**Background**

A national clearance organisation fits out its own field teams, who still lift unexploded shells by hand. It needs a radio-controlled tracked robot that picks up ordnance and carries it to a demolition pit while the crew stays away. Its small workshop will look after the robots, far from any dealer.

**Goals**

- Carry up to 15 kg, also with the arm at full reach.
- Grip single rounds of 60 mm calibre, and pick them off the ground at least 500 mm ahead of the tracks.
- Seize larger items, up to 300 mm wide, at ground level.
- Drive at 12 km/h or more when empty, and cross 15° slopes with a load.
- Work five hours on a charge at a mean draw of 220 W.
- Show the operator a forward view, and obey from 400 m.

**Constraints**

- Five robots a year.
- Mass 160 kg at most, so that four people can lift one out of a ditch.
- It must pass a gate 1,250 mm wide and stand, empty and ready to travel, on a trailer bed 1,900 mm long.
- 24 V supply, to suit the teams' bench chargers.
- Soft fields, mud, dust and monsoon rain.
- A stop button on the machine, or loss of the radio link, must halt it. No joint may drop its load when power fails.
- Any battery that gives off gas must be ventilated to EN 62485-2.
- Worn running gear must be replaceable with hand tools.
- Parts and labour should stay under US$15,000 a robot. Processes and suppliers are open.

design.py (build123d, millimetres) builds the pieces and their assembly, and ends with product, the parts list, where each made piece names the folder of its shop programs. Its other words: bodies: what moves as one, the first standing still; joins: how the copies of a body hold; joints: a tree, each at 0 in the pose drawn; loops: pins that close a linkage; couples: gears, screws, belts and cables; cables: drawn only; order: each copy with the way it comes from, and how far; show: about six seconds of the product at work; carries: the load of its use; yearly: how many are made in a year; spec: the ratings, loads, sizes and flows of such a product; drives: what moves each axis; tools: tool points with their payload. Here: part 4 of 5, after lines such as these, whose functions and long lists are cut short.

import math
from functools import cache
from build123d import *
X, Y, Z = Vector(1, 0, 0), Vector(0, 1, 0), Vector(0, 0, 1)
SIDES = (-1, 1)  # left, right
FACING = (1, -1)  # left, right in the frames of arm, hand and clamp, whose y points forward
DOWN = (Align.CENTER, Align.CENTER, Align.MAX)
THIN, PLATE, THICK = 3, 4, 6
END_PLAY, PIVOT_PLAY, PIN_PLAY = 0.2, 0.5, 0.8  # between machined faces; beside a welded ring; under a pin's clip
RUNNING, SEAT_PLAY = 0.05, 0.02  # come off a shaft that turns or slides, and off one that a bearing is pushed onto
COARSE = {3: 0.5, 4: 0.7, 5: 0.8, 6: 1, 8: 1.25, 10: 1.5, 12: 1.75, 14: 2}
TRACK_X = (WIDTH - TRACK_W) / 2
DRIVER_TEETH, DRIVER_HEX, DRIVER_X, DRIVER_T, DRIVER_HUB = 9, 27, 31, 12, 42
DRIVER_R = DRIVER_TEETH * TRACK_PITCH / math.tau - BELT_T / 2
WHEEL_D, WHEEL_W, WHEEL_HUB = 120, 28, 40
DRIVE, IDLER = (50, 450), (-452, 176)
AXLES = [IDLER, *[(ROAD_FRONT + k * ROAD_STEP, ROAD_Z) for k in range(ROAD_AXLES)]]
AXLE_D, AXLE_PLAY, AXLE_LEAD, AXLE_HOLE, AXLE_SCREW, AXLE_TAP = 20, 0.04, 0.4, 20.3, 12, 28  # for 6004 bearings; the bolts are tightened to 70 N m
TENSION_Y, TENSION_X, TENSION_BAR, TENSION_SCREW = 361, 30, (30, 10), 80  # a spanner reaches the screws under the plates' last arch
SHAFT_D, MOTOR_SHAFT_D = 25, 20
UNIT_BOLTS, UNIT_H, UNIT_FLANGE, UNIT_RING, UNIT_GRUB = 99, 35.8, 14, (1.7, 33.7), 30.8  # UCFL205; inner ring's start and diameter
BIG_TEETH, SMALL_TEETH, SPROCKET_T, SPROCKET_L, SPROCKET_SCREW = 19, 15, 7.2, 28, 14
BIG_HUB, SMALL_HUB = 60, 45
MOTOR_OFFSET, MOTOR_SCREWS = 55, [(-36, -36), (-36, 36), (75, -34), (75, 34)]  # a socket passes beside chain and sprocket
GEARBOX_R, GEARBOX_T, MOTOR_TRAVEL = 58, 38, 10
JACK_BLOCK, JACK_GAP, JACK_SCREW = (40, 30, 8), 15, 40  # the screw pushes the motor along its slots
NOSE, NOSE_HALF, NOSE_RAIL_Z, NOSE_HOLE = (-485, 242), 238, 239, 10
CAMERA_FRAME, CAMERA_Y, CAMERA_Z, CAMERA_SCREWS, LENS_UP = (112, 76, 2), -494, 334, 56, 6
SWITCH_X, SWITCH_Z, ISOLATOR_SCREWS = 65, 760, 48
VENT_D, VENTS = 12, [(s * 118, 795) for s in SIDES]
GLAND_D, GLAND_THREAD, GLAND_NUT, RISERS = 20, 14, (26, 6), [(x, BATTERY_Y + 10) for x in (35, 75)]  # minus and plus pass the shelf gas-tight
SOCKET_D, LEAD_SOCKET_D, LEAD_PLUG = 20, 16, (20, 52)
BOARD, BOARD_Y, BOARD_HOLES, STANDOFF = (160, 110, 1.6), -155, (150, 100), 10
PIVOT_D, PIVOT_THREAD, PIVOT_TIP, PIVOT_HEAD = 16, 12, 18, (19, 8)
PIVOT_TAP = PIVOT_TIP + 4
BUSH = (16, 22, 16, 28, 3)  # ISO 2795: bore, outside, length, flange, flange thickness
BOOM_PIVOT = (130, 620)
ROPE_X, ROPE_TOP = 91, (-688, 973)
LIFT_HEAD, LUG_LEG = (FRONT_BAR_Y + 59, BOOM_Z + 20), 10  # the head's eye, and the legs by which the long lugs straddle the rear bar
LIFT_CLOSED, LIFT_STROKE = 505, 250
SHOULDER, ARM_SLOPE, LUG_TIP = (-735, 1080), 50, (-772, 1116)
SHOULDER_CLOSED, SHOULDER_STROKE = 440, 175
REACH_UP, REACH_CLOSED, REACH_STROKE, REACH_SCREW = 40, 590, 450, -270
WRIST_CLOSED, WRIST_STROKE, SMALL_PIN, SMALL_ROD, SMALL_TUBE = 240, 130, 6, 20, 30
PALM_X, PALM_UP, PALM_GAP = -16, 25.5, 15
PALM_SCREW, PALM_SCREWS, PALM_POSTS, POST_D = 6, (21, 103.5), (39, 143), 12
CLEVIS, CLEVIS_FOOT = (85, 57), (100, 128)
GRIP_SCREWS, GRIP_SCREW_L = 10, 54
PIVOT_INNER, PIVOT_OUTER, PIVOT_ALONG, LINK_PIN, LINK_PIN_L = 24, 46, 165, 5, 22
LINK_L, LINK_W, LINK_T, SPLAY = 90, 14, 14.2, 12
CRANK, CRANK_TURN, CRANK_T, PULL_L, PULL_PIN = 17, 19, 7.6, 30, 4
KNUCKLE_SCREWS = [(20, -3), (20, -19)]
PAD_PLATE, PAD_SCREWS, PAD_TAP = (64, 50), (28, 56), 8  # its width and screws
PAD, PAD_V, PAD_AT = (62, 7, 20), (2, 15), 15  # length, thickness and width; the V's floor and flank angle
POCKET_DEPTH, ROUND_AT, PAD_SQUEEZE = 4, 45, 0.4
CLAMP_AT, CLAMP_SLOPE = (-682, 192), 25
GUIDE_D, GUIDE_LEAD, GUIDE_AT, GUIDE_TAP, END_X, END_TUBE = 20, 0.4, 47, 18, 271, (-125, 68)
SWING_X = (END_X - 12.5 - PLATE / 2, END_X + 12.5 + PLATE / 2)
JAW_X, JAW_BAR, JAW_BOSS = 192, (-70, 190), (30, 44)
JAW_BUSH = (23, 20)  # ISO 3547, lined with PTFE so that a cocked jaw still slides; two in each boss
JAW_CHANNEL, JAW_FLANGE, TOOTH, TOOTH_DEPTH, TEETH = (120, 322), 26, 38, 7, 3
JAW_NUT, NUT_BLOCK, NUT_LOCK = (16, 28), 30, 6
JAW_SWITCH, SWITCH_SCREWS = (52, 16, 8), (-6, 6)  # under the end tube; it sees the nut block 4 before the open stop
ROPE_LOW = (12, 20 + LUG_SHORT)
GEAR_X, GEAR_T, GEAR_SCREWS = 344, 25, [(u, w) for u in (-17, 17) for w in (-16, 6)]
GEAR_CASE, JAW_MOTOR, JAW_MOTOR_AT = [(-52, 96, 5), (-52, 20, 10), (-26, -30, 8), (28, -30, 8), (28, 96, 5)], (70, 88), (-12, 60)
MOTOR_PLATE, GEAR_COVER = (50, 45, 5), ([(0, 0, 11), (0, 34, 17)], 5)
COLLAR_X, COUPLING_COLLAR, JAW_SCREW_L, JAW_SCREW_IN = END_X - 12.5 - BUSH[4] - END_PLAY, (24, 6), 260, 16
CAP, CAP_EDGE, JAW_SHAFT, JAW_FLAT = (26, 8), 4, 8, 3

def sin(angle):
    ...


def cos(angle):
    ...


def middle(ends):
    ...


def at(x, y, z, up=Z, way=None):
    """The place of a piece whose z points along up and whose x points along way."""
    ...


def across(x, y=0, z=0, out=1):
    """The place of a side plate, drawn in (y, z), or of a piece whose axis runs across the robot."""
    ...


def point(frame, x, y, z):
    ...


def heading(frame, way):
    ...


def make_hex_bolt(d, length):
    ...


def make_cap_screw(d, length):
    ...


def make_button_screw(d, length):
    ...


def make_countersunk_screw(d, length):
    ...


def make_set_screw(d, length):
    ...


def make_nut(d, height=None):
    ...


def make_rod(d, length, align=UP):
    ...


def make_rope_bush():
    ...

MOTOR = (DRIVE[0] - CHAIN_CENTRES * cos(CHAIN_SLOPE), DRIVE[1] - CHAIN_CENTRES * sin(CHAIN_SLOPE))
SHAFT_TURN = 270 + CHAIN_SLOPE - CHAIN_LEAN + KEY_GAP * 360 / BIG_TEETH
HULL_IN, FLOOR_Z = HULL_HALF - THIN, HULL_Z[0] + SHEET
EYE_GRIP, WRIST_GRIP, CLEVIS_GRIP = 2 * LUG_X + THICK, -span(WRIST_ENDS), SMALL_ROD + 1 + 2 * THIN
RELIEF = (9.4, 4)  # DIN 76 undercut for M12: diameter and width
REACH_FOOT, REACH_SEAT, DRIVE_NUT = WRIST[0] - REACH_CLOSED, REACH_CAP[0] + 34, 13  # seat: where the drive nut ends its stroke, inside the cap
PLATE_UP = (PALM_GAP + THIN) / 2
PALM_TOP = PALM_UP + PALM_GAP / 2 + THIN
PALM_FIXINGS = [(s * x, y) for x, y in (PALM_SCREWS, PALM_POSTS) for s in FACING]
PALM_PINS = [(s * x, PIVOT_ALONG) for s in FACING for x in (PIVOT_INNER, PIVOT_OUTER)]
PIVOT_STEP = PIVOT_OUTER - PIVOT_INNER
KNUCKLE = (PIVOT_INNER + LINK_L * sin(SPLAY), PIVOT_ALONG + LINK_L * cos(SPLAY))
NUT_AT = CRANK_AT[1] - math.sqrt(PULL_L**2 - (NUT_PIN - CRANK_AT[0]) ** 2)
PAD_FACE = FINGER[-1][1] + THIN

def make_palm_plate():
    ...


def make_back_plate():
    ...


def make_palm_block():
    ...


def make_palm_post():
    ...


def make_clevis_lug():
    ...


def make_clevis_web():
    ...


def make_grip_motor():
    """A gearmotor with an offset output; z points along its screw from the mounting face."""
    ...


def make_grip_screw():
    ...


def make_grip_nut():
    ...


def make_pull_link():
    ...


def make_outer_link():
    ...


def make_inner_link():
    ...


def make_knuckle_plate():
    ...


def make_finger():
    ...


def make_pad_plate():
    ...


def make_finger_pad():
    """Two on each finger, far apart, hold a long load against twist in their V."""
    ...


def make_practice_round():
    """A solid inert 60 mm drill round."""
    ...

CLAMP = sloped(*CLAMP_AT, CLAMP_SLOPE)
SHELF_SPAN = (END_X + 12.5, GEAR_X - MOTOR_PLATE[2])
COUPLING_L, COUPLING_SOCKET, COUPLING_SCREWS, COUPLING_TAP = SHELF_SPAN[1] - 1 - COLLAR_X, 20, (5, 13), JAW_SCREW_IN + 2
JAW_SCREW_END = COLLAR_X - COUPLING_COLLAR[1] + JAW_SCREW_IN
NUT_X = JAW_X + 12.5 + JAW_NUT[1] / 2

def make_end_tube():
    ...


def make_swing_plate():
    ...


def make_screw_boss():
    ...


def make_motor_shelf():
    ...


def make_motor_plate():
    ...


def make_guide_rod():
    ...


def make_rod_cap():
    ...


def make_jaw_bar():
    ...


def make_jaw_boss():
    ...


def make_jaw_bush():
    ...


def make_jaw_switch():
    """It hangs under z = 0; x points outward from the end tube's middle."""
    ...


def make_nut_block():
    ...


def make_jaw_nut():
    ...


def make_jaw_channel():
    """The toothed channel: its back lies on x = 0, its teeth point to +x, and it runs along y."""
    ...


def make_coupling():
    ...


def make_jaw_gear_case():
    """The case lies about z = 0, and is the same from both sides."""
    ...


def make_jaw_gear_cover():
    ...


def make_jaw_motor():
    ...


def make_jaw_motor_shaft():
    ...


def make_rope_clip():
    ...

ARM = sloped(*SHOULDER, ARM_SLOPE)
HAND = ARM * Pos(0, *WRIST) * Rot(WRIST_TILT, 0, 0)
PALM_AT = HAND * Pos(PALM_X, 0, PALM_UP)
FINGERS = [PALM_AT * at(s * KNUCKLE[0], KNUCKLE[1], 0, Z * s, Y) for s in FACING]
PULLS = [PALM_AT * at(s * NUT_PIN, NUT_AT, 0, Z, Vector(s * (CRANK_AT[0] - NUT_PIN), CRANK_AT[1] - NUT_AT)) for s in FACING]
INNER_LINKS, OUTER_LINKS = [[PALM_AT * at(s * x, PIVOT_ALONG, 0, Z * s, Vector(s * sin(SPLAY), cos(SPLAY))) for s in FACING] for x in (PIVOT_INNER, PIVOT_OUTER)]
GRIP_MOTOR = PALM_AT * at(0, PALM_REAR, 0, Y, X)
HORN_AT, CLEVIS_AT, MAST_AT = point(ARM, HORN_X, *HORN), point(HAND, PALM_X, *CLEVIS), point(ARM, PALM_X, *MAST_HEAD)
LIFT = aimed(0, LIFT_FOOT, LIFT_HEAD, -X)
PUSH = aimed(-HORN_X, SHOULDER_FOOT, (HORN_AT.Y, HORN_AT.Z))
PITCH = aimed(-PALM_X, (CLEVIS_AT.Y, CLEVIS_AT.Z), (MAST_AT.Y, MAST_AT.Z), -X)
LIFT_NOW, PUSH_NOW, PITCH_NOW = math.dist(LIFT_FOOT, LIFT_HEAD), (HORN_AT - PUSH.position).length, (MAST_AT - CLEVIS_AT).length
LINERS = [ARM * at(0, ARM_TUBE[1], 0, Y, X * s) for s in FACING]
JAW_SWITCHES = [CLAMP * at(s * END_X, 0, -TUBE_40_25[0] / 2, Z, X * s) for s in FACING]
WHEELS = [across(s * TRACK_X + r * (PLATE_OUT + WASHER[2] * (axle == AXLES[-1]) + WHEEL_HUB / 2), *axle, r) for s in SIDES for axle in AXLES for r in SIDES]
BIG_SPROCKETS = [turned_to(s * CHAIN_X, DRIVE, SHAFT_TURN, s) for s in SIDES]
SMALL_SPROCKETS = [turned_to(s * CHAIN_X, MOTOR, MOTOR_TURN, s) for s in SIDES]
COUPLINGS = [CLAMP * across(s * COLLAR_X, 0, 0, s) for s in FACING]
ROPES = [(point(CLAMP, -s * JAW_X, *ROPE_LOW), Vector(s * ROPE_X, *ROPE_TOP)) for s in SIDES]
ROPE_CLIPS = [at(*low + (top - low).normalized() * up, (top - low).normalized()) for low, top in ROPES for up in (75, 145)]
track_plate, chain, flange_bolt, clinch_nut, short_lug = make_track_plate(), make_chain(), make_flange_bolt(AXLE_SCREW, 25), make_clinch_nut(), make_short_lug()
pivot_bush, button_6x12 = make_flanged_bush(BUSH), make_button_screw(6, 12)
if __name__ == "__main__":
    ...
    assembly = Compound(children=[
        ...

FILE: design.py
        PALM_AT * Pos(0, 0, -PLATE_UP) * make_back_plate(),  # Back plate-1
        PALM_AT * Pos(0, 0, PLATE_UP) * make_palm_plate(),  # Palm plate-1
        PALM_AT * Pos(0, PALM_SCREWS[1], 0) * make_palm_block(),  # Palm block-1
        *[PALM_AT * Pos(*p, -THIN / 2) * make_palm_post() for p in PALM_FIXINGS[2:]],  # Palm post
        *[PALM_AT * Pos(*p, PLATE_UP + THIN / 2) * make_cap_screw(PALM_SCREW, 12) for p in PALM_FIXINGS],  # Palm screw
        *[HAND * across(PALM_X + s * (CLEVIS_GRIP - THIN) / 2) * make_clevis_lug() for s in FACING],  # Clevis lug
        HAND * at(PALM_X, CLEVIS_FOOT[1] - THIN / 2, PALM_TOP + 6, Y) * make_clevis_web(),  # Clevis web-1
        GRIP_MOTOR * make_grip_motor(),  # Grip motor-1
        GRIP_MOTOR * make_grip_screw(),  # Grip screw-1
        *[GRIP_MOTOR * Pos(s * GRIP_SCREWS, 0, PALM_GAP) * make_cap_screw(4, 20) for s in FACING],  # Grip motor screw
        PALM_AT * Pos(0, NUT_AT, 0) * make_grip_nut(),  # Grip nut-1
        *[place * Pos(0, 0, r * (7 - THIN / 2)) * make_pull_link() for place in PULLS for r in SIDES],  # Pull link
        *[place * Pos(x, 0, -7) * make_rod(PULL_PIN, 14) for place in PULLS for x in (0, PULL_L)],  # Pull pin
        *[place * make_inner_link() for place in INNER_LINKS],  # Inner link
        *[place * make_outer_link() for place in OUTER_LINKS],  # Outer link
        *[PALM_AT * Pos(*p, -PLATE_UP - THIN / 2) * make_rod(LINK_PIN, LINK_PIN_L) for p in PALM_PINS],  # Link pin
        *[place * Pos(0, y, -PLATE_UP - THIN / 2) * make_rod(LINK_PIN, LINK_PIN_L) for place in FINGERS for y in (0, -PIVOT_STEP)],  # Link pin
        *[place * make_finger() for place in FINGERS],  # Finger
        *[place * at(0, -PIVOT_STEP / 2, r * PLATE_UP, Z * r) * make_knuckle_plate() for place in FINGERS for r in SIDES],  # Knuckle plate
        *[place * at(*p, r * (PLATE_UP + THIN / 2), Z * r) * make_countersunk_screw(4, 10) for place in FINGERS for r in SIDES for p in KNUCKLE_SCREWS],  # Knuckle screw
        *[place * at(ROUND_AT, PAD_FACE - THIN / 2, 0, Y) * make_pad_plate() for place in FINGERS],  # Pad plate
        *[place * at(x, PAD_FACE, 0, Y) * make_countersunk_screw(4, 10) for place in FINGERS for x in PAD_SCREWS],  # Pad screw
        *[place * Pos(ROUND_AT, PAD_FACE, r * PAD_AT) * make_finger_pad() for place in FINGERS for r in SIDES],  # Finger pad
        PALM_AT * Pos(0, KNUCKLE[1] + ROUND_AT, 0) * make_practice_round(),  # Practice round-1

        *[CLAMP * at(s * END_X, middle(END_TUBE), 0, Y, Z * s) * make_end_tube() for s in FACING],  # End tube
        *[CLAMP * across(s * x) * make_swing_plate() for s in FACING for x in SWING_X],  # Swing plate
        *[CLAMP * across(s * END_X) * make_screw_boss() for s in FACING],  # Screw boss
        *[CLAMP * across(s * (COLLAR_X + END_PLAY + BUSH[4]), 0, 0, -s) * pivot_bush for s in FACING],  # Pivot bush
        *[CLAMP * Pos(s * middle(SHELF_SPAN), 0, 19 - PLATE / 2) * make_motor_shelf() for s in FACING],  # Motor shelf
        *[CLAMP * across(s * (GEAR_X - MOTOR_PLATE[2] / 2)) * make_motor_plate() for s in FACING],  # Motor plate
        *[CLAMP * across(0, r * GUIDE_AT) * make_guide_rod() for r in SIDES],  # Guide rod
        *[CLAMP * across(s * (END_X + 12.5), r * GUIDE_AT, 0, s) * make_rod_cap() for s in FACING for r in SIDES],  # Rod cap
        *[CLAMP * across(s * (END_X + 12.5 + CAP[1]), r * GUIDE_AT, 0, s) * make_button_screw(8, 25) for s in FACING for r in SIDES],  # Rod screw
        *[CLAMP * across(s * (GEAR_X + GEAR_T / 2)) * make_jaw_gear_case() for s in FACING],  # Jaw gear case
        *[CLAMP * at(s * (GEAR_X + GEAR_T), 0, 0, X * s, Y * s) * make_jaw_gear_cover() for s in FACING],  # Jaw gear cover
        *[CLAMP * across(s * GEAR_X, *JAW_MOTOR_AT, -s) * make_jaw_motor() for s in FACING],  # Jaw motor
        *[CLAMP * across(s * (GEAR_X + GEAR_T / 2), 0, 0, s) * make_jaw_motor_shaft() for s in FACING],  # Jaw motor shaft
        *[CLAMP * across(s * (GEAR_X + GEAR_T), *p, s) * make_cap_screw(5, 30) for s in FACING for p in GEAR_SCREWS],  # Gear case screw
        *[place * make_coupling() for place in COUPLINGS],  # Coupling
        *[place * at(JAW_FLAT + 5, 0, COUPLING_L - back, X) * make_set_screw(4, 5) for place in COUPLINGS for back in COUPLING_SCREWS],  # Small set screw
        *[place * Pos(0, 0, JAW_SCREW_END - COLLAR_X) * make_rod(8, JAW_SCREW_L, DOWN) for place in COUPLINGS],  # Jaw screw
        *[place * at(0, 0, -COUPLING_COLLAR[1], -Z) * make_nut(8, 4) for place in COUPLINGS],  # Jaw screw nut
        *[CLAMP * at(s * JAW_X, middle(JAW_BAR), 0, Y, Z * s) * make_jaw_bar() for s in FACING],  # Jaw bar
        *[CLAMP * across(s * JAW_X, r * GUIDE_AT) * make_jaw_boss() for s in FACING for r in SIDES],  # Jaw boss
        *[CLAMP * across(s * JAW_X + end * (JAW_BOSS[1] - JAW_BUSH[1]) / 2, r * GUIDE_AT) * make_jaw_bush() for s in FACING for r in SIDES for end in SIDES],  # Jaw bush
        *[place * make_jaw_switch() for place in JAW_SWITCHES],  # Jaw switch
        *[place * at(x, 0, -JAW_SWITCH[2], -Z) * make_cap_screw(3, 12) for place in JAW_SWITCHES for x in SWITCH_SCREWS],  # Switch screw
        *[CLAMP * at(s * NUT_X, 0, 0, X * s, Z) * make_nut_block() for s in FACING],  # Nut block
        *[CLAMP * across(s * NUT_X) * make_jaw_nut() for s in FACING],  # Jaw nut
        *[CLAMP * Pos(s * NUT_X, 0, (JAW_NUT[0] - RUNNING) / 2 + 8) * make_hex_bolt(NUT_LOCK, 8) for s in FACING],  # Nut lock screw
        *[CLAMP * at(s * (JAW_X - 12.5), 0, 0, Z * -s, X * -s) * make_jaw_channel() for s in FACING],  # Jaw channel
        *[CLAMP * at(s * JAW_X, *ROPE_LOW, X, Z) * short_lug for s in FACING],  # Rope eye
        *[place * make_rope_clip() for place in ROPE_CLIPS],  # Rope clip
        *[across(*eye, s) * make_rope_bush() for s, eyes in zip(SIDES, ROPES) for eye in eyes],  # Rope bush
    ])


# ---------------------------------------------------------------- the product
RED, YELLOW, GREEN, OLIVE, TAN, BLACK = "#b81d22 paint", "#eeaa0a paint", "#44552a paint", "#3f4a32 paint", "#9c8f6a paint", "black paint"
STEEL, C45, ALUMINIUM, SHEET_ALUMINIUM, BRONZE_BAR, RUBBER = "mild steel S235", "steel C45", "aluminium 7075-T6", "aluminium 5052-H32", "phosphor bronze", "rubber NR"
SIDE_NAMES = ("left", "right")


def copies(name, *numbers):
    return [f"{name}-{n}" for n in numbers]


def one(*names, n=1):
    return [f"{name}-{n}" for name in names]


def row(n, count):
    """The numbers of side n's copies, when each side has so many."""
    return range(count * (n - 1) + 1, count * n + 1)


def made(finish, names, material=STEEL, folder=None):
    return {name: {"folder": folder or name.lower().replace(" ", "_"), "material": material, "finish": finish} for name in names.split(", ")}


def bought(name, finish, grams, material="steel", **more):
    return {"bought": name, "finish": finish, "grams": grams, "material": material, **more}


def thread(d, start, end, male=False, pitch=None):
    return {"male": male, "d": d, "pitch": pitch or COARSE[d], "from": list(start), "to": list(end)}


def joined(how, name, *others):
    return [[name, other, how] for other in others]


def hinge(name, on, moves, where, axis=-X, **more):
    return {"name": name, "type": "hinge", "on": on, "moves": moves, "at": list(where), "axis": list(axis), **more}


def slide(name, on, moves, where, axis, low, high, **more):
    return {"name": name, "type": "slide", "on": on, "moves": moves, "at": list(where), "axis": list(axis), "range": [round(low, 1), round(high, 1)], **more}


def loop(a, b, where, axis=X):
    return {"between": [a, b], "at": list(where), "axis": list(axis)}


def put(way, travel, *names):
    return {"put": [n for name in names for n in ([name] if isinstance(name, str) else name)], "from": list(way), "travel": travel}


def put_by(path, *names):
    return {"put": list(names), "path": [list(move) for move in path]}


def group(name, *steps):
    return {"group": name, "steps": [s for step in steps for s in (step if isinstance(step, list) else [step])]}


def start(*names):
    return {"put": list(names)}


TRACK_MOTOR = "geared brushless DC motor 24 V 2000 W 92 A, 9:1, 490 rpm, 36 N m, with Hall sensors and a spring brake of 5 N m, 24 V 1 A"
LIFT_UNIT = f"electric linear actuator 24 V 3 A, 2000 N, 12 mm/s, stroke {LIFT_STROKE}, parallel motor, with multi-turn potentiometer"
SHOULDER_UNIT = "electric linear actuator 24 V 2.5 A, 3000 N, 7 mm/s, stroke 175, worm drive, with multi-turn potentiometer"
REACH_UNIT = "electric linear actuator 24 V 3 A, 3000 N, 8 mm/s, stroke 450, worm drive, neck mount, with multi-turn potentiometer"
WRIST_UNIT = "electric linear actuator 24 V 2 A, 1000 N, 12 mm/s, stroke 130, slotted rod eye, with multi-turn potentiometer"
GRIP_UNIT = "geared DC motor 24 V 0.8 A, 30 rpm, 2.2 N m, offset M8 threaded shaft on a thrust bearing, with Hall encoder 5 V, open collector"
JAW_UNIT = "flat gearbox DC motor 24 V 2 A, 120 rpm, 2.2 N m, shaft 8 mm with a flat, with Hall encoder 12 V, open collector"
WHEEL_UNIT = f"track idler wheel {WHEEL_D} x {WHEEL_W} with two sealed 6004 bearings"
BEARING_UNIT = "two-bolt flange bearing with cast housing, bore 25, bolts 99 apart"
CAMERA_UNIT = "video camera 12 V 2 W, weatherproof, brass inserts"
LID_UNIT = "motorcycle top case lid with reflector and lock"
BRONZE = "sintered bronze SINT-A50, oil-soaked"

PIECES = {  # screws that have neither lock nut nor serrated flange go in with medium threadlocker
    **made(RED, "Cross tube, Track plate, Track rib, Axle sleeve, Track web, Track stay, Tension bar, Nose rail, Nose bar, Nose cap, Nose post, Nose bridge, Nose gusset, Hull rail, Hull bearer, Bearer stub, Crush tube"),
    **made(RED, "Base beam, Base post, Post cap, Base gusset, End tube, Swing plate, Screw boss, Motor shelf, Motor plate, Rod cap, Jaw bar, Jaw boss, Nut block, Jaw channel"),
    **made(RED, "Nose lug, Rope eye", folder="short_lug"),
    **made(GREEN, "Hull tub, Left hull side, Right hull side, Left tail side, Right tail side, Left hull back, Right hull back, Deck, Rear deck, Deck lap, Plinth, Plinth cheek, Power shelf, Well wall, Battery cleat, Jack block", SHEET_ALUMINIUM),
    **made(OLIVE, "Box half, Box front, Box back, Outlet visor", SHEET_ALUMINIUM),
    **made(YELLOW, "Boom foot, Boom tube, Tube cap, Boom stay, Stay cap, Boom leg, Leg eye, Boom brace, Front bar, Rear bar, Lift bar, Lift lug, Short lug, Long lug, Shoulder lug, Rope lug, Pivot boss, Pivot ring"),
    **made(YELLOW, "Arm tube, Arm cheek, Trunnion pad, Arm strap, Horn lug, Horn web, Saddle, Mast, Cable collar, Clevis lug, Clevis web"),
    **made("#4a4030 paint", "Slide tube, Wrist fork, Packer"),
    **made("#6b5a3c paint", "Neck cheek"),
    **made(TAN, "Back plate, Palm plate, Palm block, Palm post"),
    **made("#b9b2a0 paint", "Camera plate"),
    **made("#b3a577 anodised aluminium", "Inner link, Outer link, Finger", ALUMINIUM),
    **made("#b3a577 anodised aluminium", "Knuckle plate, Pad plate", SHEET_ALUMINIUM),
    **made("zinc steel", "Axle, Rear axle, Drive shaft, Pivot screw, Eye pin, Horn pin, Wrist pin, Clevis pin, Mast pin, Coupling", C45),
    **made("zinc steel", "Battery strap, Pull link"),
    **made("chrome", "Guide rod", C45),
    **made("bronze", "Grip nut, Jaw nut, Wrist spacer", BRONZE_BAR),
    **made("white plastic", "Liner, Rod block", "PA12"),
    **made("aluminium", "Board tray, Liner shim", SHEET_ALUMINIUM),
    **made("black rubber", "Finger pad", RUBBER),
    **made("green", "Controller board", "FR4"),
    "Track": bought("rubber snow track 255 x 72 x 34", "black rubber", 10000, "rubber"),
    "Track driver": bought("track driver, 9 teeth, pitch 72, hexagon bore 27", "black plastic", 430, "HDPE"),
    "Wheel": bought(WHEEL_UNIT, "black plastic", 210, "PA6"),
    "Wheel bearing": bought(WHEEL_UNIT, "steel", 140),
    "Bearing housing": bought(BEARING_UNIT, "dark grey paint", 535, "cast iron"),
    "Bearing ring": bought(BEARING_UNIT, "bright steel", 86, threads=[thread(6, (0, UNIT_RING[1] / 2, UNIT_GRUB), (0, SHAFT_D / 2, UNIT_GRUB))]),
    "Shaft sprocket": bought("sprocket 08B-1, 19 teeth, bore 25, keyway 8", "steel", 596, C45, threads=[thread(6, (0, BIG_HUB / 2, SPROCKET_SCREW), (0, SHAFT_D / 2, SPROCKET_SCREW))]),
    "Motor sprocket": bought("sprocket 08B-1, 15 teeth, bore 20, keyway 6", "steel", 330, C45, threads=[thread(6, (0, SMALL_HUB / 2, SPROCKET_SCREW), (0, MOTOR_SHAFT_D / 2, SPROCKET_SCREW))]),
    "Chain": bought("roller chain 08B-1, simplex, 56 pitches", "blackened steel", 500),
    "Shaft key": bought("parallel key DIN 6885 A 8 x 7 x 20", "steel", 8, C45),
    "Track motor": bought(TRACK_MOTOR, BLACK, 7200, threads=[thread(8, (*p, 0), (*p, -18)) for p in MOTOR_SCREWS]),
    "Track motor shaft": bought(TRACK_MOTOR, "steel", 250),
    **{name: bought(f"serrated hex flange bolt M{d} x {length}, class 8.8, zinc plated, DIN 6921", "zinc steel", grams, threads=[thread(d, (0, 0, 0), (0, 0, -length), True)])
       for name, d, length, grams in (("Axle bolt", AXLE_SCREW, 25, 45), ("Hull bolt", 10, 60, 50), ("Motor bolt", 8, 16, 16))},
    "Battery": bought("sealed lead-acid battery 12 V 55 Ah, AGM", "dark grey plastic", 16500, "ABS and lead"),
    "Battery pad": bought("self-adhesive EPDM sponge strip 30 x 6", "black rubber", 8, "EPDM foam"),
    "Traction controller": bought("two-channel brushless motor controller 24 V, 2 x 100 A, 120 A peak, speed loop, enable input", "black aluminium", 1100, "aluminium"),
    "Contactor": bought("DC contactor 24 V coil, 250 A", "black plastic", 480, "PA6"),
    "Main fuse": bought("bolt-down fuse 250 A in its holder", "black plastic", 150, "PA6"),
    "Fuse block": bought("blade fuse block, 3 ways, with fuses of 20 A, 5 A and 10 A", "black plastic", 90, "PA6"),
    "Charge socket": bought("GX20 panel connector, 2 female contacts, 10 A", "nickel", 22, "zinc", threads=[thread(SOCKET_D, (0, 0, 0), (0, 0, 13), True, 1)]),
    "Socket nut": bought("panel nut M20 x 1", "nickel", 2, "brass", threads=[thread(SOCKET_D, (0, 0, -1), (0, 0, 1), pitch=1)]),
    "Isolator": bought("keyed battery isolator switch 24 V 300 A", "red plastic", 130, "PA6", threads=[thread(5, (s * ISOLATOR_SCREWS / 2, 0, 0), (s * ISOLATOR_SCREWS / 2, 0, -12)) for s in SIDES]),
    "Stop button": bought("emergency stop button 22 mm, 40 mm head, twist release", "red plastic", 28, "PA6", threads=[thread(22, (0, 0, 0), (0, 0, -14), True, 1.5)]),
    "Stop contacts": bought("stop switch contact block 2 NC with fixing ring", "grey plastic", 32, "PA6", threads=[thread(22, (0, 0, 0), (0, 0, -14), pitch=1.5)]),
    "Lead socket": bought("M16 circular panel socket, 6 contacts of 5 A, IP67, each with its own coding key", "nickel", 16, "zinc",
                          threads=[thread(LEAD_SOCKET_D, (0, 0, a), (0, 0, b), True, 0.75) for a, b in ((0, -9), (3, 11.5))]),
    "Lead plug": bought("M16 circular cable plug, 6 contacts of 5 A, IP67, coded as its socket", "black plastic", 22, "PA6", threads=[thread(LEAD_SOCKET_D, (0, 0, 4.5), (0, 0, 11.5), pitch=0.75)]),
    "Lead socket nut": bought("panel nut M16 x 0.75", "nickel", 3, "brass", threads=[thread(LEAD_SOCKET_D, (0, 0, -1.5), (0, 0, 1.5), pitch=0.75)]),
    "Vent plug": bought("vent plug M12 x 1.5 with a membrane, IP67", "black plastic", 3, "PA6", threads=[thread(VENT_D, (0, 0, 0), (0, 0, -8), True, 1.5)]),
    "Vent nut": bought("nylon lock nut M12 x 1.5", "black plastic", 1, "PA6", threads=[thread(VENT_D, (0, 0, -2), (0, 0, 2), pitch=1.5)]),
    "Box seal": bought("self-adhesive EPDM edge trim for 2 mm sheet", "black rubber", 30, "EPDM rubber"),
    "Well seal": bought("self-adhesive closed-cell EPDM sponge strip 10 x 6", "black rubber", 5, "EPDM foam"),
    "Cable gland": bought("cable gland M20 x 1.5, long thread, cable 7 to 13 mm, nylon, IP68", "light grey plastic", 14, "PA6", threads=[thread(GLAND_D, (0, 0, 0), (0, 0, -GLAND_THREAD), True, 1.5)]),
    "Gland nut": bought("nylon lock nut M20 x 1.5", "light grey plastic", 2, "PA6", threads=[thread(GLAND_D, (0, 0, -GLAND_NUT[1] / 2), (0, 0, GLAND_NUT[1] / 2), pitch=1.5)]),
    "Case base": bought("motorcycle top case base, 28 litres", "#26272a plastic", 1000, "PP"),
    "Case lid": bought(LID_UNIT, "#3c4044 plastic", 820, "PP"),
    "Case reflector": bought(LID_UNIT, "#e0203a plastic", 60, "acrylic"),
    "Case lock": bought(LID_UNIT, "#6a1420 plastic", 15, "zinc"),
    "Reflector screw": bought(LID_UNIT, "zinc steel", 1),
    "Tray spacer": bought("nylon spacer 6.4 x 15 x 8", "white plastic", 1.3, "PA6"),
    "Standoff": bought("hexagon standoff M3 x 10, male-female", "brass", 2, "brass", threads=[thread(3, (0, 0, 0), (0, 0, -6), True), thread(3, (0, 0, STANDOFF), (0, 0, STANDOFF - 7))]),
    "Receiver": bought("radio receiver 900 MHz, 5 V 0.5 W, serial output", "black plastic", 45, "ABS"),
    "Video transmitter": bought("video transmitter 2.4 GHz, 12 V 4 W", "aluminium", 70, "aluminium"),
    "Camera base": bought(CAMERA_UNIT, "black plastic", 60, "ABS", threads=[thread(4, (s * CAMERA_SCREWS / 2, -6, 0), (s * CAMERA_SCREWS / 2, -6, 7.5)) for s in SIDES]),
    "Camera body": bought(CAMERA_UNIT, "white plastic", 60, "ABS"),
    "Camera lens": bought(CAMERA_UNIT, "dark grey plastic", 8, "glass"),
    "Lift actuator": bought(LIFT_UNIT, BLACK, 2950, "aluminium and steel"),
    "Lift rod": bought(LIFT_UNIT, "chrome", 460),
    "Shoulder drive": bought(SHOULDER_UNIT, "black plastic", 1300),
    "Shoulder tube": bought(SHOULDER_UNIT, "aluminium", 420, "aluminium"),
    "Shoulder cap": bought(SHOULDER_UNIT, "aluminium", 15, "aluminium"),
    "Shoulder rod": bought(SHOULDER_UNIT, "chrome", 280),
    "Reach drive": bought(REACH_UNIT, "black plastic", 1350, threads=[thread(10, (s * 19.8, 0, REACH_SCREW - REACH_FOOT), (s * 3.8, 0, REACH_SCREW - REACH_FOOT)) for s in SIDES]),
    "Reach tube": bought(REACH_UNIT, "aluminium", 600, "aluminium"),
    "Reach cap": bought(REACH_UNIT, "#35302e plastic", 30, "PA6"),
    "Reach rod": bought(REACH_UNIT, "chrome", 500),
    "Wrist actuator": bought(WRIST_UNIT, "aluminium", 780, "aluminium and zinc"),
    "Wrist cap": bought(WRIST_UNIT, "black plastic", 4, "PA6"),
    "Wrist rod": bought(WRIST_UNIT, "chrome", 220, "stainless steel"),
    "Grip motor": bought(GRIP_UNIT, "#4a4030 paint", 300, threads=[thread(4, (s * GRIP_SCREWS, 0, 0), (s * GRIP_SCREWS, 0, -8)) for s in SIDES]),
    "Grip screw": bought(GRIP_UNIT, "steel", 28, threads=[thread(8, (0, 0, PALM_GAP), (0, 0, GRIP_SCREW_L), True)]),
    "Jaw gear case": bought(JAW_UNIT, "#7d7558 paint", 380, "zinc"),
    "Jaw gear cover": bought(JAW_UNIT, "#7d7558 paint", 25, "zinc"),
    "Jaw motor": bought(JAW_UNIT, "zinc steel", 900),
    "Jaw motor shaft": bought(JAW_UNIT, "steel", 45),
    "Pivot bush": bought("flanged sintered bush 16 x 22 x 16, flange 28 x 3", "bronze", 23, BRONZE),
    "Wrist bush": bought("flanged sintered bush 10 x 16 x 8, flange 22 x 3", "bronze", 10, BRONZE),
    "Jaw bush": bought("wrapped bush ISO 3547, 20 x 23 x 20, lined with PTFE", "bronze", 15, "steel-backed bronze and PTFE"),
    "Jaw switch": bought("flat inductive proximity switch 12 V, NPN, range 7 mm, IP67", "black plastic", 20, "PBT"),
    "Link pin": bought("hardened dowel pin ISO 8734, 5 x 22", "bright steel", 3.4, "hardened steel"),
    "Pull pin": bought("hardened dowel pin ISO 8734, 4 x 14", "bright steel", 1.4, "hardened steel"),
    **{name: bought("nylon cable tie, 3.6 wide, 200 long", "white plastic", 1, "PA6", flexible=True) for name in ("Cable tie", "Boom tie", "Shoulder tie", "Collar tie")},
    **{name: bought(f"edge clip with steel claws for plate of 3 to 6 mm, with a cable tie for a bundle {way} the edge", "black plastic", 3, "PA6") for name, way in (("Base clip", "across"), ("Nose clip", "along"))},
    "Rope bush": bought("split nylon snap bush for a 6 mm plate, bore 7.6", "black plastic", 0.5, "PA6", flexible=True),
    "Rope clip": bought("wire rope clip DIN 741, size 5", "zinc steel", 15),
    "Practice round": bought("inert 60 mm drill round, solid", "#3a3836 paint", 1300, "aluminium", prop=True),
    "Jaw screw": {"bought": f"ROD M8x{JAW_SCREW_L}", "finish": "blackened steel"},
    "Palm screw": {"bought": "ISO4762 M6x12", "finish": "blackened steel"},
    **{name: {"bought": standard} for name, standard in {
        "Tension screw": f"ISO4017 M10x{TENSION_SCREW}", "Tension nut": "ISO4032 M10", "Frame bolt": "ISO4017 M10x100", "Frame nut": "ISO7040 M10",
        "Bearing grub screw": "ISO4026 M6x5", "Bearing bolt": "ISO4017 M14x35", "Bearing nut": "ISO7040 M14", "Sprocket screw": "ISO4026 M6x12", "Box screw": "ISO7380 M6x16",
        "Camera screw": "ISO4762 M4x8", "Clinch nut": "CLINCH M6", "Cover screw": "ISO7380 M6x12", "Power screw": "ISO4762 M6x12", "Case screw": "ISO7380 M6x25",
        "Board screw": "ISO4762 M3x6", "Foot screw": "ISO4762 M6x16", "Large clip": "DIN6799 8", "Small clip": "DIN6799 5", "Grease screw": "ISO7380 M5x6", "Axle washer": "ISO7089 M20",
        "Reach bolt": "ISO4017 M10x16", "Small set screw": "ISO4026 M4x5", "Grip motor screw": "ISO4762 M4x20", "Collar screw": "ISO4026 M3x4",
        "Isolator screw": "ISO4762 M5x12", "Knuckle screw": "ISO10642 M4x10", "Rod screw": "ISO7380 M8x25", "Gear case screw": "ISO4762 M5x30", "Jaw screw nut": "ISO4035 M8",
        "Nut lock screw": "ISO4017 M6x8", "Jack screw": f"ISO4017 M8x{JACK_SCREW}", "Jack nut": "ISO4035 M8", "Pad screw": "ISO10642 M4x10", "Switch screw": "ISO4762 M3x12"}.items()},
}
PIECES["Pivot screw"]["threads"] = [thread(PIVOT_THREAD, (0, 0, -RELIEF[1]), (0, 0, -PIVOT_TIP), True)]
PIECES["Pivot boss"]["threads"] = [thread(PIVOT_THREAD, (0, 0, 0), (0, 0, -PIVOT_TAP))]
PIECES["Tension bar"]["threads"] = [thread(10, (s * TENSION_X, 0, TENSION_BAR[1] / 2), (s * TENSION_X, 0, -TENSION_BAR[1] / 2)) for s in SIDES]
PIECES["Jack block"]["threads"] = [thread(8, (GEARBOX_T / 2, 0, JACK_BLOCK[2] / 2), (GEARBOX_T / 2, 0, -JACK_BLOCK[2] / 2))]
PIECES["Jaw nut"]["threads"] = [thread(8, (0, 0, JAW_NUT[1] / 2), (0, 0, -JAW_NUT[1] / 2))]
PIECES["Coupling"]["threads"] = [thread(8, (0, 0, -COUPLING_COLLAR[1]), (0, 0, COUPLING_TAP - COUPLING_COLLAR[1])),
                                 *[thread(4, (PIVOT_D / 2, 0, COUPLING_L - back), (JAW_SHAFT / 2, 0, COUPLING_L - back)) for back in COUPLING_SCREWS]]

BODIES = {
    "chassis": [],
    "boom": [*[c for name in ("Boom tube", "Boom stay", "Stay cap", "Boom tie", "Boom leg", "Leg eye", "Boom brace", "Lift lug", "Long lug", "Shoulder lug", "Rope lug") for c in copies(name, 1, 2)], *copies("Tube cap", 1, 2, 3, 4),
             *one("Front bar", "Rear bar", "Lift bar"), *copies("Pivot ring", 1, 2, 3, 4), *copies("Pivot bush", 1, 2, 3, 4), *copies("Eye pin", 2, 3), *copies("Large clip", 2, 3), *copies("Rope bush", 2, 4)],
    "lift actuator": one("Lift actuator"),
    "lift rod": one("Lift rod"),
    "arm": [*one("Arm tube", "Horn lug", "Horn web", "Horn pin", "Reach drive", "Reach tube", "Reach cap"), *[c for name in ("Arm cheek", "Trunnion pad", "Arm strap", "Liner", "Reach bolt") for c in copies(name, 1, 2)],
            "Short lug-1", "Large clip-5", *copies("Grease screw", 1, 2), *copies("Liner shim", *range(1, 9)), *copies("Pivot boss", 3, 4), *copies("Pivot screw", 3, 4)],
    "shoulder actuator": [*one("Shoulder drive", "Shoulder tube", "Shoulder cap"), *copies("Shoulder tie", 1, 2)],
    "shoulder rod": one("Shoulder rod"),
    "slide": [*one("Slide tube", "Saddle", "Mast", "Rod block", "Reach rod", "Wrist spacer", "Wrist pin", "Mast pin"), *copies("Wrist fork", 1, 2), *copies("Packer", 1, 2), "Large clip-4", "Small clip-2"],
    "wrist actuator": one("Wrist actuator", "Wrist cap", "Cable collar", "Collar screw", "Collar tie"),
    "wrist rod": one("Wrist rod"),
    "hand": [*one("Back plate", "Palm plate", "Palm block", "Clevis web", "Grip motor", "Clevis pin", "Small clip"), *copies("Palm screw", 1, 2, 3, 4), *copies("Link pin", 1, 2, 3, 4),
             *[c for name in ("Neck cheek", "Wrist bush", "Palm post", "Clevis lug", "Grip motor screw") for c in copies(name, 1, 2)]],
    "grip screw": one("Grip screw"),
    "grip nut": one("Grip nut"),
    "round": one("Practice round"),
    "clamp": [*[c for name in ("End tube", "Screw boss", "Motor shelf", "Motor plate", "Guide rod", "Jaw gear case", "Jaw gear cover", "Jaw motor", "Jaw switch") for c in copies(name, 1, 2)],
              *[c for name in ("Swing plate", "Rod cap", "Rod screw", "Switch screw") for c in copies(name, 1, 2, 3, 4)], *copies("Gear case screw", *range(1, 9)), *copies("Pivot ring", 5, 6), *copies("Pivot bush", 5, 6, 7, 8)],
}
ALONG_ARM, ABOVE_ARM = heading(ARM, Y), heading(ARM, Z)
ALONG_HAND, ABOVE_HAND = heading(HAND, Y), heading(HAND, Z)
ALONG_CLAMP, ABOVE_CLAMP = heading(CLAMP, Y), heading(CLAMP, Z)
GRIP_TRAVEL = (-4.9, 10.4)
JAW_TRAVEL = (NUT_X + JAW_NUT[1] / 2 - COLLAR_X + COUPLING_COLLAR[1] + 4, JAW_X - 12.5 - JAW_FLANGE)  # from the coupling's lock nut, short of which its switch stops it, to the other jaw
JOINTS = [
    hinge("lift", "chassis", "boom", (0, *BOOM_PIVOT), range=[-9, 11.5]),
    hinge("lift actuator", "chassis", "lift actuator", LIFT.position),
    slide("lift rod", "lift actuator", "lift rod", LIFT.position, heading(LIFT, Z), LIFT_CLOSED - LIFT_NOW, LIFT_CLOSED + LIFT_STROKE - LIFT_NOW),
    hinge("clamp", "chassis", "clamp", (0, *NOSE), range=[-33, 44]),  # on level ground the jaws land at -5, and the ropes go slack
    hinge("shoulder", "boom", "arm", (0, *SHOULDER), range=[-47, 45]),
    hinge("shoulder actuator", "boom", "shoulder actuator", PUSH.position),
    slide("shoulder rod", "shoulder actuator", "shoulder rod", PUSH.position, heading(PUSH, Z), SHOULDER_CLOSED - PUSH_NOW, SHOULDER_CLOSED + SHOULDER_STROKE - PUSH_NOW),
    slide("reach", "arm", "slide", ARM.position, ALONG_ARM, 0, REACH_STROKE),
    hinge("wrist", "slide", "hand", HAND.position, range=[-3, 77]),
    hinge("wrist actuator", "hand", "wrist actuator", CLEVIS_AT),
    slide("wrist rod", "wrist actuator", "wrist rod", CLEVIS_AT, heading(PITCH, Z), WRIST_CLOSED - PITCH_NOW, WRIST_CLOSED + WRIST_STROKE - PITCH_NOW),
    slide("grip", "hand", "grip nut", point(PALM_AT, 0, NUT_AT, 0), ALONG_HAND, *GRIP_TRAVEL),
    hinge("grip screw", "hand", "grip screw", GRIP_MOTOR.position, ALONG_HAND),
    slide("round", "hand", "round", point(PALM_AT, 0, KNUCKLE[1] + ROUND_AT, 0), ALONG_HAND, 0, 80, loose=True, after={"grip": 8}),
]
LOOPS = [loop("lift rod", "boom", (0, *LIFT_HEAD)), loop("shoulder rod", "arm", HORN_AT), loop("wrist rod", "slide", MAST_AT)]
COUPLES = [
    {"follows": "clamp", "drive": "lift", "ratio": round((BOOM_PIVOT[0] - ROPE_TOP[0]) / (NOSE[0] - ROPES[0][0].Y), 2), "cable": True, "between": ["Rope eye-1", "Rope lug-1"]},  # two ropes, whose ratio changes a little on the way
    {"follows": "grip screw", "drive": "grip", "ratio": -360 / COARSE[8], "between": ["Grip screw-1", "Grip nut-1"]},
]
DRIVES = [  # rated: force times the shortest lever; peak: at the bridge's current limit; only the track motors have brakes, and the other screws lock themselves
    {"joint": "lift", "by": ["Lift actuator-1", "Lift rod-1"], "rated": 1280, "peak": 1520, "speed": 1, "brake": True},
    {"joint": "shoulder", "by": ["Shoulder drive-1", "Shoulder rod-1"], "rated": 220, "peak": 280, "speed": 3, "brake": True},
    {"joint": "reach", "by": ["Reach drive-1", "Reach rod-1"], "rated": 3000, "peak": 3550, "speed": 8, "brake": True},
    {"joint": "wrist", "by": ["Wrist actuator-1", "Wrist rod-1"], "rated": 62, "peak": 74, "speed": 6.7, "brake": True},
    {"joint": "grip", "by": ["Grip motor-1", "Grip screw-1"], "rated": 2900, "peak": 3700, "speed": 0.6, "brake": True},
]
JOINS = [  # fillet welds: MIG on steel, TIG on aluminium
    *joined("weld", "Nose bar-1", *copies("Nose rail", 1, 2), *copies("Nose cap", 1, 2), *copies("Nose post", 1, 2)),
    *joined("weld", "Cross tube-1", *copies("Track plate", 1, 2, 3, 4), *copies("Nose rail", 1, 2), *copies("Nose gusset", 1, 2)),
    *joined("weld", "Cross tube-2", *copies("Track plate", 1, 2, 3, 4)),
    *joined("weld", "Nose bridge-1", *copies("Nose post", 1, 2), *copies("Nose gusset", 1, 2), *copies("Nose lug", 1, 2), "Camera plate-1"),
    *joined("weld", "Hull tub-1", "Battery cleat-1"),
    *joined("weld", "Well wall-1", *one("Hull tub", "Left tail side", "Right tail side")),
    *joined("press", "Hull tub-1", *copies("Clinch nut", 9, 10)),
    *joined("press", "Deck-1", *copies("Clinch nut", 15, 16, 17, 18)),
    *joined("press", "Power shelf-1", *copies("Clinch nut", *range(19, 27))),
    *joined("glue", "Battery strap-1", "Battery pad-1"),
    *joined("weld", "Deck-1", "Plinth-1"),
    *joined("weld", "Rear deck-1", "Deck lap-1"),
    *joined("weld", "Plinth-1", *copies("Plinth cheek", 1, 2)),
    *joined("weld", "Box back-1", "Power shelf-1", "Outlet visor-1"),
    *joined("glue", "Power shelf-1", "Well seal-1"),
    *joined("glue", "Box back-1", "Box seal-1"),
    *joined("weld", "Box half-1", "Box half-2", "Box front-1"),
    *joined("weld", "Box half-2", "Box front-1"),
    *joined("snap", "Case base-1", "Case lid-1"),  # the bought case has a hinge behind and a key lock in front
    *joined("weld", "Base beam-1", *[c for name in ("Boom foot", "Base post", "Base gusset") for c in copies(name, 1, 2)]),
    *joined("weld", "Front bar-1", "Lift bar-1", *[c for name in ("Boom tube", "Shoulder lug", "Rope lug", "Lift lug") for c in copies(name, 1, 2)]),
    *joined("weld", "Rear bar-1", *copies("Boom tube", 1, 2), *copies("Long lug", 1, 2)),
    *joined("weld", "Lift bar-1", *copies("Lift lug", 1, 2)),
    *joined("weld", "Arm tube-1", *copies("Arm cheek", 1, 2)),
    *joined("weld", "Arm cheek-1", *copies("Arm strap", 1, 2), "Pivot boss-3", "Horn lug-1", "Horn web-1"),
    *joined("weld", "Arm cheek-2", *copies("Arm strap", 1, 2), "Pivot boss-4"),
    *joined("weld", "Horn web-1", "Horn lug-1", "Short lug-1"),
    *joined("tie", "Nose bar-1", *copies("Cable tie", 1, 2, 3, 4)),
    *joined("tie", "Boom tube-1", *copies("Boom tie", 1, 2)),
    *joined("tie", "Shoulder tube-1", *copies("Shoulder tie", 1, 2)),
    *joined("tie", "Cable collar-1", "Collar tie-1"),
    ["Base gusset-1", "Base clip-1", "clamp"], ["Nose gusset-1", "Nose clip-1", "clamp"],
    *joined("weld", "Slide tube-1", "Saddle-1", *copies("Wrist fork", 1, 2)),
    *joined("weld", "Saddle-1", "Mast-1", *copies("Packer", 1, 2)),
    *joined("weld", "Back plate-1", "Palm block-1", *copies("Neck cheek", 1, 2), *copies("Palm post", 1, 2)),
    *joined("press", "Back plate-1", *copies("Link pin", 1, 2, 3, 4)),
    *joined("weld", "Palm plate-1", *copies("Clevis lug", 1, 2), "Clevis web-1"),
    *[[f"Pivot ring-{n}", f"Pivot bush-{n}", "press"] for n in range(1, 7)],
]
for n, (s, side) in enumerate(zip(SIDES, SIDE_NAMES), 1):
    pair, four = (2 * n - 1, 2 * n), row(n, 4)
    BODIES |= {
        f"{side} drive": [*one("Drive shaft", "Shaft key", "Shaft sprocket", "Sprocket screw", n=n), *[c for name in ("Track driver", "Bearing ring", "Bearing grub screw") for c in copies(name, *pair)]],
        f"{side} motor shaft": [*one("Track motor shaft", "Motor sprocket", n=n), f"Sprocket screw-{n + 2}"],
        f"{side} jaw": [*one("Jaw bar", "Nut block", "Jaw nut", "Nut lock screw", "Jaw channel", "Rope eye", n=n), *[c for name in ("Jaw boss", "Rope clip") for c in copies(name, *pair)], *copies("Jaw bush", *four), f"Rope bush-{pair[0]}"],
        f"{side} jaw screw": [*one("Jaw motor shaft", "Coupling", "Jaw screw", "Jaw screw nut", n=n), *copies("Small set screw", *pair)],
        f"{side} pull link": [*copies("Pull link", *pair), *copies("Pull pin", *pair)],
        f"{side} inner link": one("Inner link", n=n),
        f"{side} outer link": one("Outer link", n=n),
        f"{side} finger": [*one("Finger", "Pad plate", n=n), *[c for name in ("Knuckle plate", "Pad screw", "Finger pad") for c in copies(name, *pair)], *copies("Link pin", 2 * n + 3, 2 * n + 4), *copies("Knuckle screw", *four)],
    }
    JOINTS += [
        hinge(f"{side} track", "chassis", f"{side} drive", (s * TRACK_X, *DRIVE), X),
        hinge(f"{side} motor", "chassis", f"{side} motor shaft", (s * HULL_IN, *MOTOR), X),
        slide(f"{side} jaw", "clamp", f"{side} jaw", (s * JAW_X, *CLAMP_AT), X * -s, *JAW_TRAVEL, after={f"{SIDE_NAMES[2 - n]} jaw": JAW_TRAVEL[1]}),  # both jaws run at once, kept in step by their encoders
        hinge(f"{side} jaw screw", "clamp", f"{side} jaw screw", (s * END_X, *CLAMP_AT), X * -s),
        hinge(f"{side} pull link", "grip nut", f"{side} pull link", PULLS[n - 1].position, ABOVE_HAND),
        hinge(f"{side} inner link", "hand", f"{side} inner link", INNER_LINKS[n - 1].position, ABOVE_HAND),
        hinge(f"{side} outer link", "hand", f"{side} outer link", OUTER_LINKS[n - 1].position, ABOVE_HAND),
        hinge(f"{side} finger", f"{side} inner link", f"{side} finger", FINGERS[n - 1].position, ABOVE_HAND),
    ]
    LOOPS += [loop(f"{side} pull link", f"{side} inner link", point(PULLS[n - 1], PULL_L, 0, 0), ABOVE_HAND), loop(f"{side} finger", f"{side} outer link", point(OUTER_LINKS[n - 1], LINK_L, 0, 0), ABOVE_HAND)]
    COUPLES += [
        {"follows": f"{side} motor", "drive": f"{side} track", "between": one("Motor sprocket", "Shaft sprocket", n=n), "belt": f"Chain-{n}"},
        {"follows": f"{side} jaw screw", "drive": f"{side} jaw", "ratio": -360 / COARSE[8], "between": one("Jaw screw", "Jaw nut", n=n)},
    ]
    DRIVES += [
        {"joint": f"{side} track", "by": one("Track motor", "Track motor shaft", n=n), "rated": 44, "peak": 57, "speed": 2320, "brake": True},  # the brake gives 57 here, and holds the laden robot on 35 degrees; the motors climb 27
        {"joint": f"{side} jaw", "by": one("Jaw gear case", "Jaw motor shaft", n=n), "rated": 1290, "peak": 1530, "speed": 2.5, "brake": True},
    ]
    for k in row(n, 2 * len(AXLES)):
        BODIES[f"wheel {k}"] = [f"Wheel-{k}"]
        JOINTS.append(hinge(f"wheel {k}", "chassis", f"wheel {k}", WHEELS[k - 1].position, X))
        COUPLES.append({"follows": f"wheel {k}", "drive": f"{side} track", "between": [f"Wheel-{k}", f"Track driver-{pair[(k + 1) % 2]}"], "belt": f"Track-{n}"})
    JOINS += [
        *joined("weld", "Hull tub-1", *one(f"{side.title()} hull side", f"{side.title()} tail side", f"{side.title()} hull back")),
        *joined("weld", f"{side.title()} hull back-1", *one(f"{side.title()} hull side", f"{side.title()} tail side")),
        *joined("press", f"{side.title()} hull side-1", *copies("Clinch nut", *row(n, 4))),
        *joined("press", f"{side.title()} tail side-1", *copies("Clinch nut", 2 * n + 9, 2 * n + 10)),
        *joined("weld", f"Cross tube-{n}", *copies("Crush tube", *pair)),
        *[[f"Track plate-{k}", other, "weld"] for k in pair for other in (*one("Tension bar", "Track web", n=n), *copies("Track stay", *pair), *copies("Axle sleeve", *four))],
        *joined("weld", f"Track rib-{n}", f"Track plate-{n + 1}", *copies("Cross tube", 1, 2)),
        *[[f"Track stay-{k}", other, "weld"] for j, k in enumerate(pair, 1) for other in (f"Track web-{n}", f"Cross tube-{j}")],
        *joined("weld", f"{side.title()} hull side-1", f"Jack block-{n}"),
        *joined("weld", f"Trunnion pad-{n}", f"Arm cheek-{n}", f"Pivot boss-{n + 2}"),
        *joined("glue", f"Liner-{n}", *copies("Liner shim", *four)),
        *joined("weld", f"Nose cap-{n}", f"Pivot boss-{n + 4}"),
        *joined("weld", f"Hull rail-{n}", *copies("Hull bearer", 1, 2, 3), *copies("Bearer stub", *pair), *copies("Crush tube", *range(4 * n + 1, 4 * n + 5))),
        *joined("weld", f"Base post-{n}", *one("Post cap", "Base gusset", "Pivot boss", n=n)),
        *joined("weld", f"Boom tube-{n}", *one("Boom leg", "Boom stay", n=n), *copies("Tube cap", *pair)),
        *joined("weld", f"Boom stay-{n}", *one("Boom leg", "Boom brace", "Stay cap", n=n)),
        *joined("weld", f"Wrist fork-{n}", f"Packer-{n}"),
        *[[f"{lug}-{n}", f"Rope bush-{k}", "snap"] for lug, k in zip(("Rope eye", "Rope lug"), pair)],
        *joined("weld", f"Boom leg-{n}", *one("Leg eye", "Boom brace", n=n)),
        *joined("weld", f"Leg eye-{n}", f"Pivot ring-{n}"),
        *joined("weld", f"Shoulder lug-{n}", f"Pivot ring-{n + 2}"),
        *joined("weld", f"Swing plate-{pair[0]}", f"Pivot ring-{n + 4}"),
        *joined("weld", f"End tube-{n}", *copies("Swing plate", *pair), *one("Screw boss", "Motor shelf", n=n)),
        *joined("weld", f"Motor shelf-{n}", f"Motor plate-{n}"),
        *joined("press", f"Screw boss-{n}", f"Pivot bush-{n + 6}"),
        *joined("weld", f"Jaw bar-{n}", *copies("Jaw boss", *pair), *one("Nut block", "Jaw channel", "Rope eye", n=n)),
        *[[f"Jaw boss-{(k + 1) // 2}", f"Jaw bush-{k}", "press"] for k in four],
        *joined("press", f"Neck cheek-{n}", f"Wrist bush-{n}"),
        *[[f"Knuckle plate-{k}", f"Link pin-{j + 4}", "press"] for k in pair for j in pair],
        *joined("glue", f"Pad plate-{n}", *copies("Finger pad", *pair)),
    ]


def both(step):
    """The steps for the left side, then for the right: step(n, out, pair)."""
    return [s for n, way in enumerate(SIDES, 1) for s in step(n, X * way, (2 * n - 1, 2 * n))]


def inner_outer(n):
    """The copies of a left-to-right row of four that lie inside and outside on side n."""
    return (2, 1) if n == 1 else (3, 4)


def between_teeth(way):
    """The way out of a bearing's nut, through the nearest gap in the track driver's teeth."""
    step, angle = 360 / DRIVER_TEETH, 90 - 90 * way
    gap = angle + (SHAFT_TURN - angle) % step - step / 2
    out = Vector(0, cos(gap), sin(gap))
    return [(out - Y * way) * UNIT_BOLTS / 2, out * DRIVER_R]


def wheels_on(n, way):
    """The wheels on one face of track n, and their bolts."""
    wheels = row(n, 2 * len(AXLES))[way.X > 0::2]
    return [put(way, 50, one("Wheel", "Wheel bearing", n=k)) for k in wheels] + [put(way, 40, copies("Axle bolt", *wheels))]


def running_gear(n, out, pair):
    nuts, washers = row(n, 4), copies("Axle washer", *row(n, 4))
    steps = [put(out, 180, copies("Axle", *row(n, len(AXLES) - 1))), group(f"rear axle {n}", start(f"Rear axle-{n}"), put(-X, 60, washers[0]), put(X, 60, washers[1])),
             put(Y, 50, f"@rear axle {n}"), put(-X, 50, washers[2]), put(X, 50, washers[3]), *wheels_on(n, -out)]
    steps += [put(-Y, 30, copies("Tension nut", *pair)), put(-Y, 90, copies("Tension screw", *pair))]
    steps += [group(f"drive shaft {n}", start(f"Drive shaft-{n}"), put(-X, 160, f"Track driver-{pair[0]}"), put(X, 160, f"Track driver-{pair[1]}")), put(Z, 200, f"@drive shaft {n}")]
    for j, (k, r) in enumerate(zip(pair, SIDES)):
        steps += [put(X * r, 100, one("Bearing housing", "Bearing ring", n=k)), put(Z, 30, f"Bearing grub screw-{k}")]
        for m, way in zip(nuts[2 * j:2 * j + 2], SIDES):
            steps += [put_by(between_teeth(way * r), f"Bearing nut-{m}"), put(X * r, 50, f"Bearing bolt-{m}")]
    sprocket = BIG_SPROCKETS[n - 1]
    return steps + [put(heading(sprocket, X), 30, f"Shaft key-{n}"), put(-out, 50, f"Shaft sprocket-{n}"), put(heading(sprocket, Y), 40, f"Sprocket screw-{n}")]


def track_drive(n, out, pair):
    """Two bolts carry the motor loosely until the jack screw has tensioned the chain; then all four are tightened."""
    bolts = copies("Motor bolt", *row(n, 4))
    return [put_by([out * -52, Z * 250], *one("Track motor", "Track motor shaft", n=n)), put(out, 30, bolts[2:]),
            put_by([out * 34, Z * 200], f"Motor sprocket-{n}"), put(heading(SMALL_SPROCKETS[n - 1], Y), 40, f"Sprocket screw-{n + 2}"), {"put": [f"Chain-{n}"], "in_place": "wound"},
            put(Y, 20, f"Jack nut-{n}"), put_by([Y * 45, out * -50, Z * 150], f"Jack screw-{n}"), put(out, 30, bolts[:2])]


def belt(n, out, pair):
    """With the rear axle slid forward and the outer wheels still off, the belt's lugs lift over the drivers."""
    return [{"put": [f"Track-{n}"], "in_place": "wound"}, *wheels_on(n, out)]


def liner(n, out, pair):
    shims = copies("Liner shim", *row(n, 4))
    return [group(f"liner {n}", start(f"Liner-{n}"), put(heading(LINERS[n - 1], X), 10, shims[:2]), put(heading(LINERS[n - 1], Y), 10, shims[2:]))]


def finger(n, out, pair):
    up = heading(FINGERS[n - 1], Z)
    return [group(f"finger {n}", start(f"Knuckle plate-{pair[0]}"), put(up, 30, copies("Link pin", 2 * n + 3, 2 * n + 4)), put(up, 30, f"Finger-{n}"), put(-up, 20, copies("Knuckle screw", 4 * n - 3, 4 * n - 2)),
                  put(up, 30, one("Inner link", "Outer link", n=n)), put(up, 30, f"Knuckle plate-{pair[1]}"), put(up, 20, copies("Knuckle screw", 4 * n - 1, 4 * n)),
                  put(-out, 20, f"Pad plate-{n}"), put(-out, 20, copies("Pad screw", *pair)), put(-out, 20, copies("Finger pad", *pair)))]


def clamp_side(n, out, pair):
    return [
        group(f"jaw {n}", start(f"Jaw bar-{n}"), put(out, 50, copies("Jaw boss", *pair)), put(out, 50, f"Nut block-{n}"), put(-out, 40, f"Jaw channel-{n}"), put(ABOVE_CLAMP, 40, f"Rope eye-{n}"),
              put(X, 30, copies("Jaw bush", *row(n, 4)[::2])), put(-X, 30, copies("Jaw bush", *row(n, 4)[1::2])), put(out, 40, f"Jaw nut-{n}"), put(ABOVE_CLAMP, 20, f"Nut lock screw-{n}"), put(out, 15, f"Rope bush-{pair[0]}")),
        group(f"jaw screw {n}", start(f"Coupling-{n}"), put(-out, 30, f"Jaw screw-{n}"), put(-out, 260, f"Jaw screw nut-{n}")),
        group(f"clamp end {n}", start(f"End tube-{n}"), put(out, 40, f"Screw boss-{n}"), put(-out, 30, f"Swing plate-{pair[0]}"), put(-out, 30, f"Pivot ring-{n + 4}"), put(out, 30, f"Swing plate-{pair[1]}"),
              put(out, 40, f"Motor shelf-{n}"), put(out, 30, f"Motor plate-{n}"), put(-out, 30, copies("Pivot bush", n + 4, n + 6)),
              put(-ABOVE_CLAMP, 20, f"Jaw switch-{n}"), put(-ABOVE_CLAMP, 20, copies("Switch screw", *pair))),
    ]


ORDER = [
    start(*copies("Cross tube", 1, 2)), put(Z, 50, copies("Crush tube", 1, 2, 3, 4)),
    *both(lambda n, out, pair: [put(out, 160, f"Track plate-{inner_outer(n)[0]}"), put(out, 160, one("Tension bar", "Track web", n=n)), put(out, 160, copies("Track stay", *pair), copies("Axle sleeve", *row(n, 4))),
                                put(out, 40, f"Track plate-{inner_outer(n)[1]}"), put(-out + Z, 40, f"Track rib-{n}")]),
    put(-Y, 60, copies("Nose rail", 1, 2)), put(-Y, 60, "Nose bar-1"),
    *both(lambda n, out, pair: [group(f"nose end {n}", start(f"Nose cap-{n}"), put(out, 45, f"Pivot boss-{n + 4}")), put(out, 45, f"@nose end {n}"), put(Z, 160, f"Nose post-{n}")]),  # the boss is welded on both faces of its cap
    put(Z, 60, "Nose bridge-1"), put(Z, 170, copies("Nose gusset", 1, 2)), put(-Y, 40, copies("Nose lug", 1, 2)), put(-Y, 80, "Camera plate-1"),
    put(-Y, 60, one("Camera base", "Camera body", "Camera lens")), put(Y, 60, copies("Camera screw", 1, 2)),
    *both(running_gear),
    group("hull frame", start(*copies("Hull bearer", 1, 2, 3)), both(lambda n, out, pair: [put(out, 50, f"Hull rail-{n}"), put(out, 50, copies("Bearer stub", *pair))]), put(Z, 50, copies("Crush tube", *range(5, 13)))),
    put(Z, 300, "@hull frame"), put(Z, 120, copies("Frame bolt", 1, 2, 3, 4)), put(-Z, 30, copies("Frame nut", 1, 2, 3, 4)),
    group("hull", start("Hull tub-1"), put(Z, 200, "Battery cleat-1"), put(-X, 50, "Left hull side-1"), put(X, 50, "Right hull side-1"), put(Y, 30, one("Left hull back", "Right hull back")),
          put(-X, 120, "Left tail side-1"), put(X, 120, "Right tail side-1"), put(-Z, 20, copies("Clinch nut", *range(1, 15))), both(lambda n, out, pair: [put(-out, 40, f"Jack block-{n}")]),
          put(Y, 20, copies("Lead socket", 5, 6, 7, 8)), put_by([Y * -20, X * 60, Z * 150], *copies("Lead socket nut", 5, 6, 7, 8)), put_by([Y * -120, Z * 200], "Well wall-1")),
    put(Z, 300, "@hull"), put(Z, 200, copies("Hull bolt", 1, 2, 3, 4)), put(-Z, 30, copies("Frame nut", 5, 6, 7, 8)),
    *both(track_drive),
    group("rear deck", start("Rear deck-1"), put(-Z, 20, "Deck lap-1"), put(Z, 20, copies("Lead socket", 1, 2, 3, 4)), put(-Z, 20, copies("Lead socket nut", 1, 2, 3, 4))), put(Z, 120, "@rear deck"),
    group("strap", start("Battery strap-1"), put(-Z, 220, "Battery pad-1")),
    put(Z, 250, "Battery-1"), put(Z, 250, "Battery-2"), put(Z, 250, "@strap"), put(Z, 220, copies("Cover screw", 1, 2)),
    group("deck", start("Deck-1"), put(Z, 60, "Plinth-1"), both(lambda n, out, pair: [put(out, 140, f"Plinth cheek-{n}")]), put(-Z, 20, copies("Clinch nut", 15, 16, 17, 18))),
    put(Z, 200, "@deck"), put(Z, 30, copies("Cover screw", 3, 4, 5, 6)),
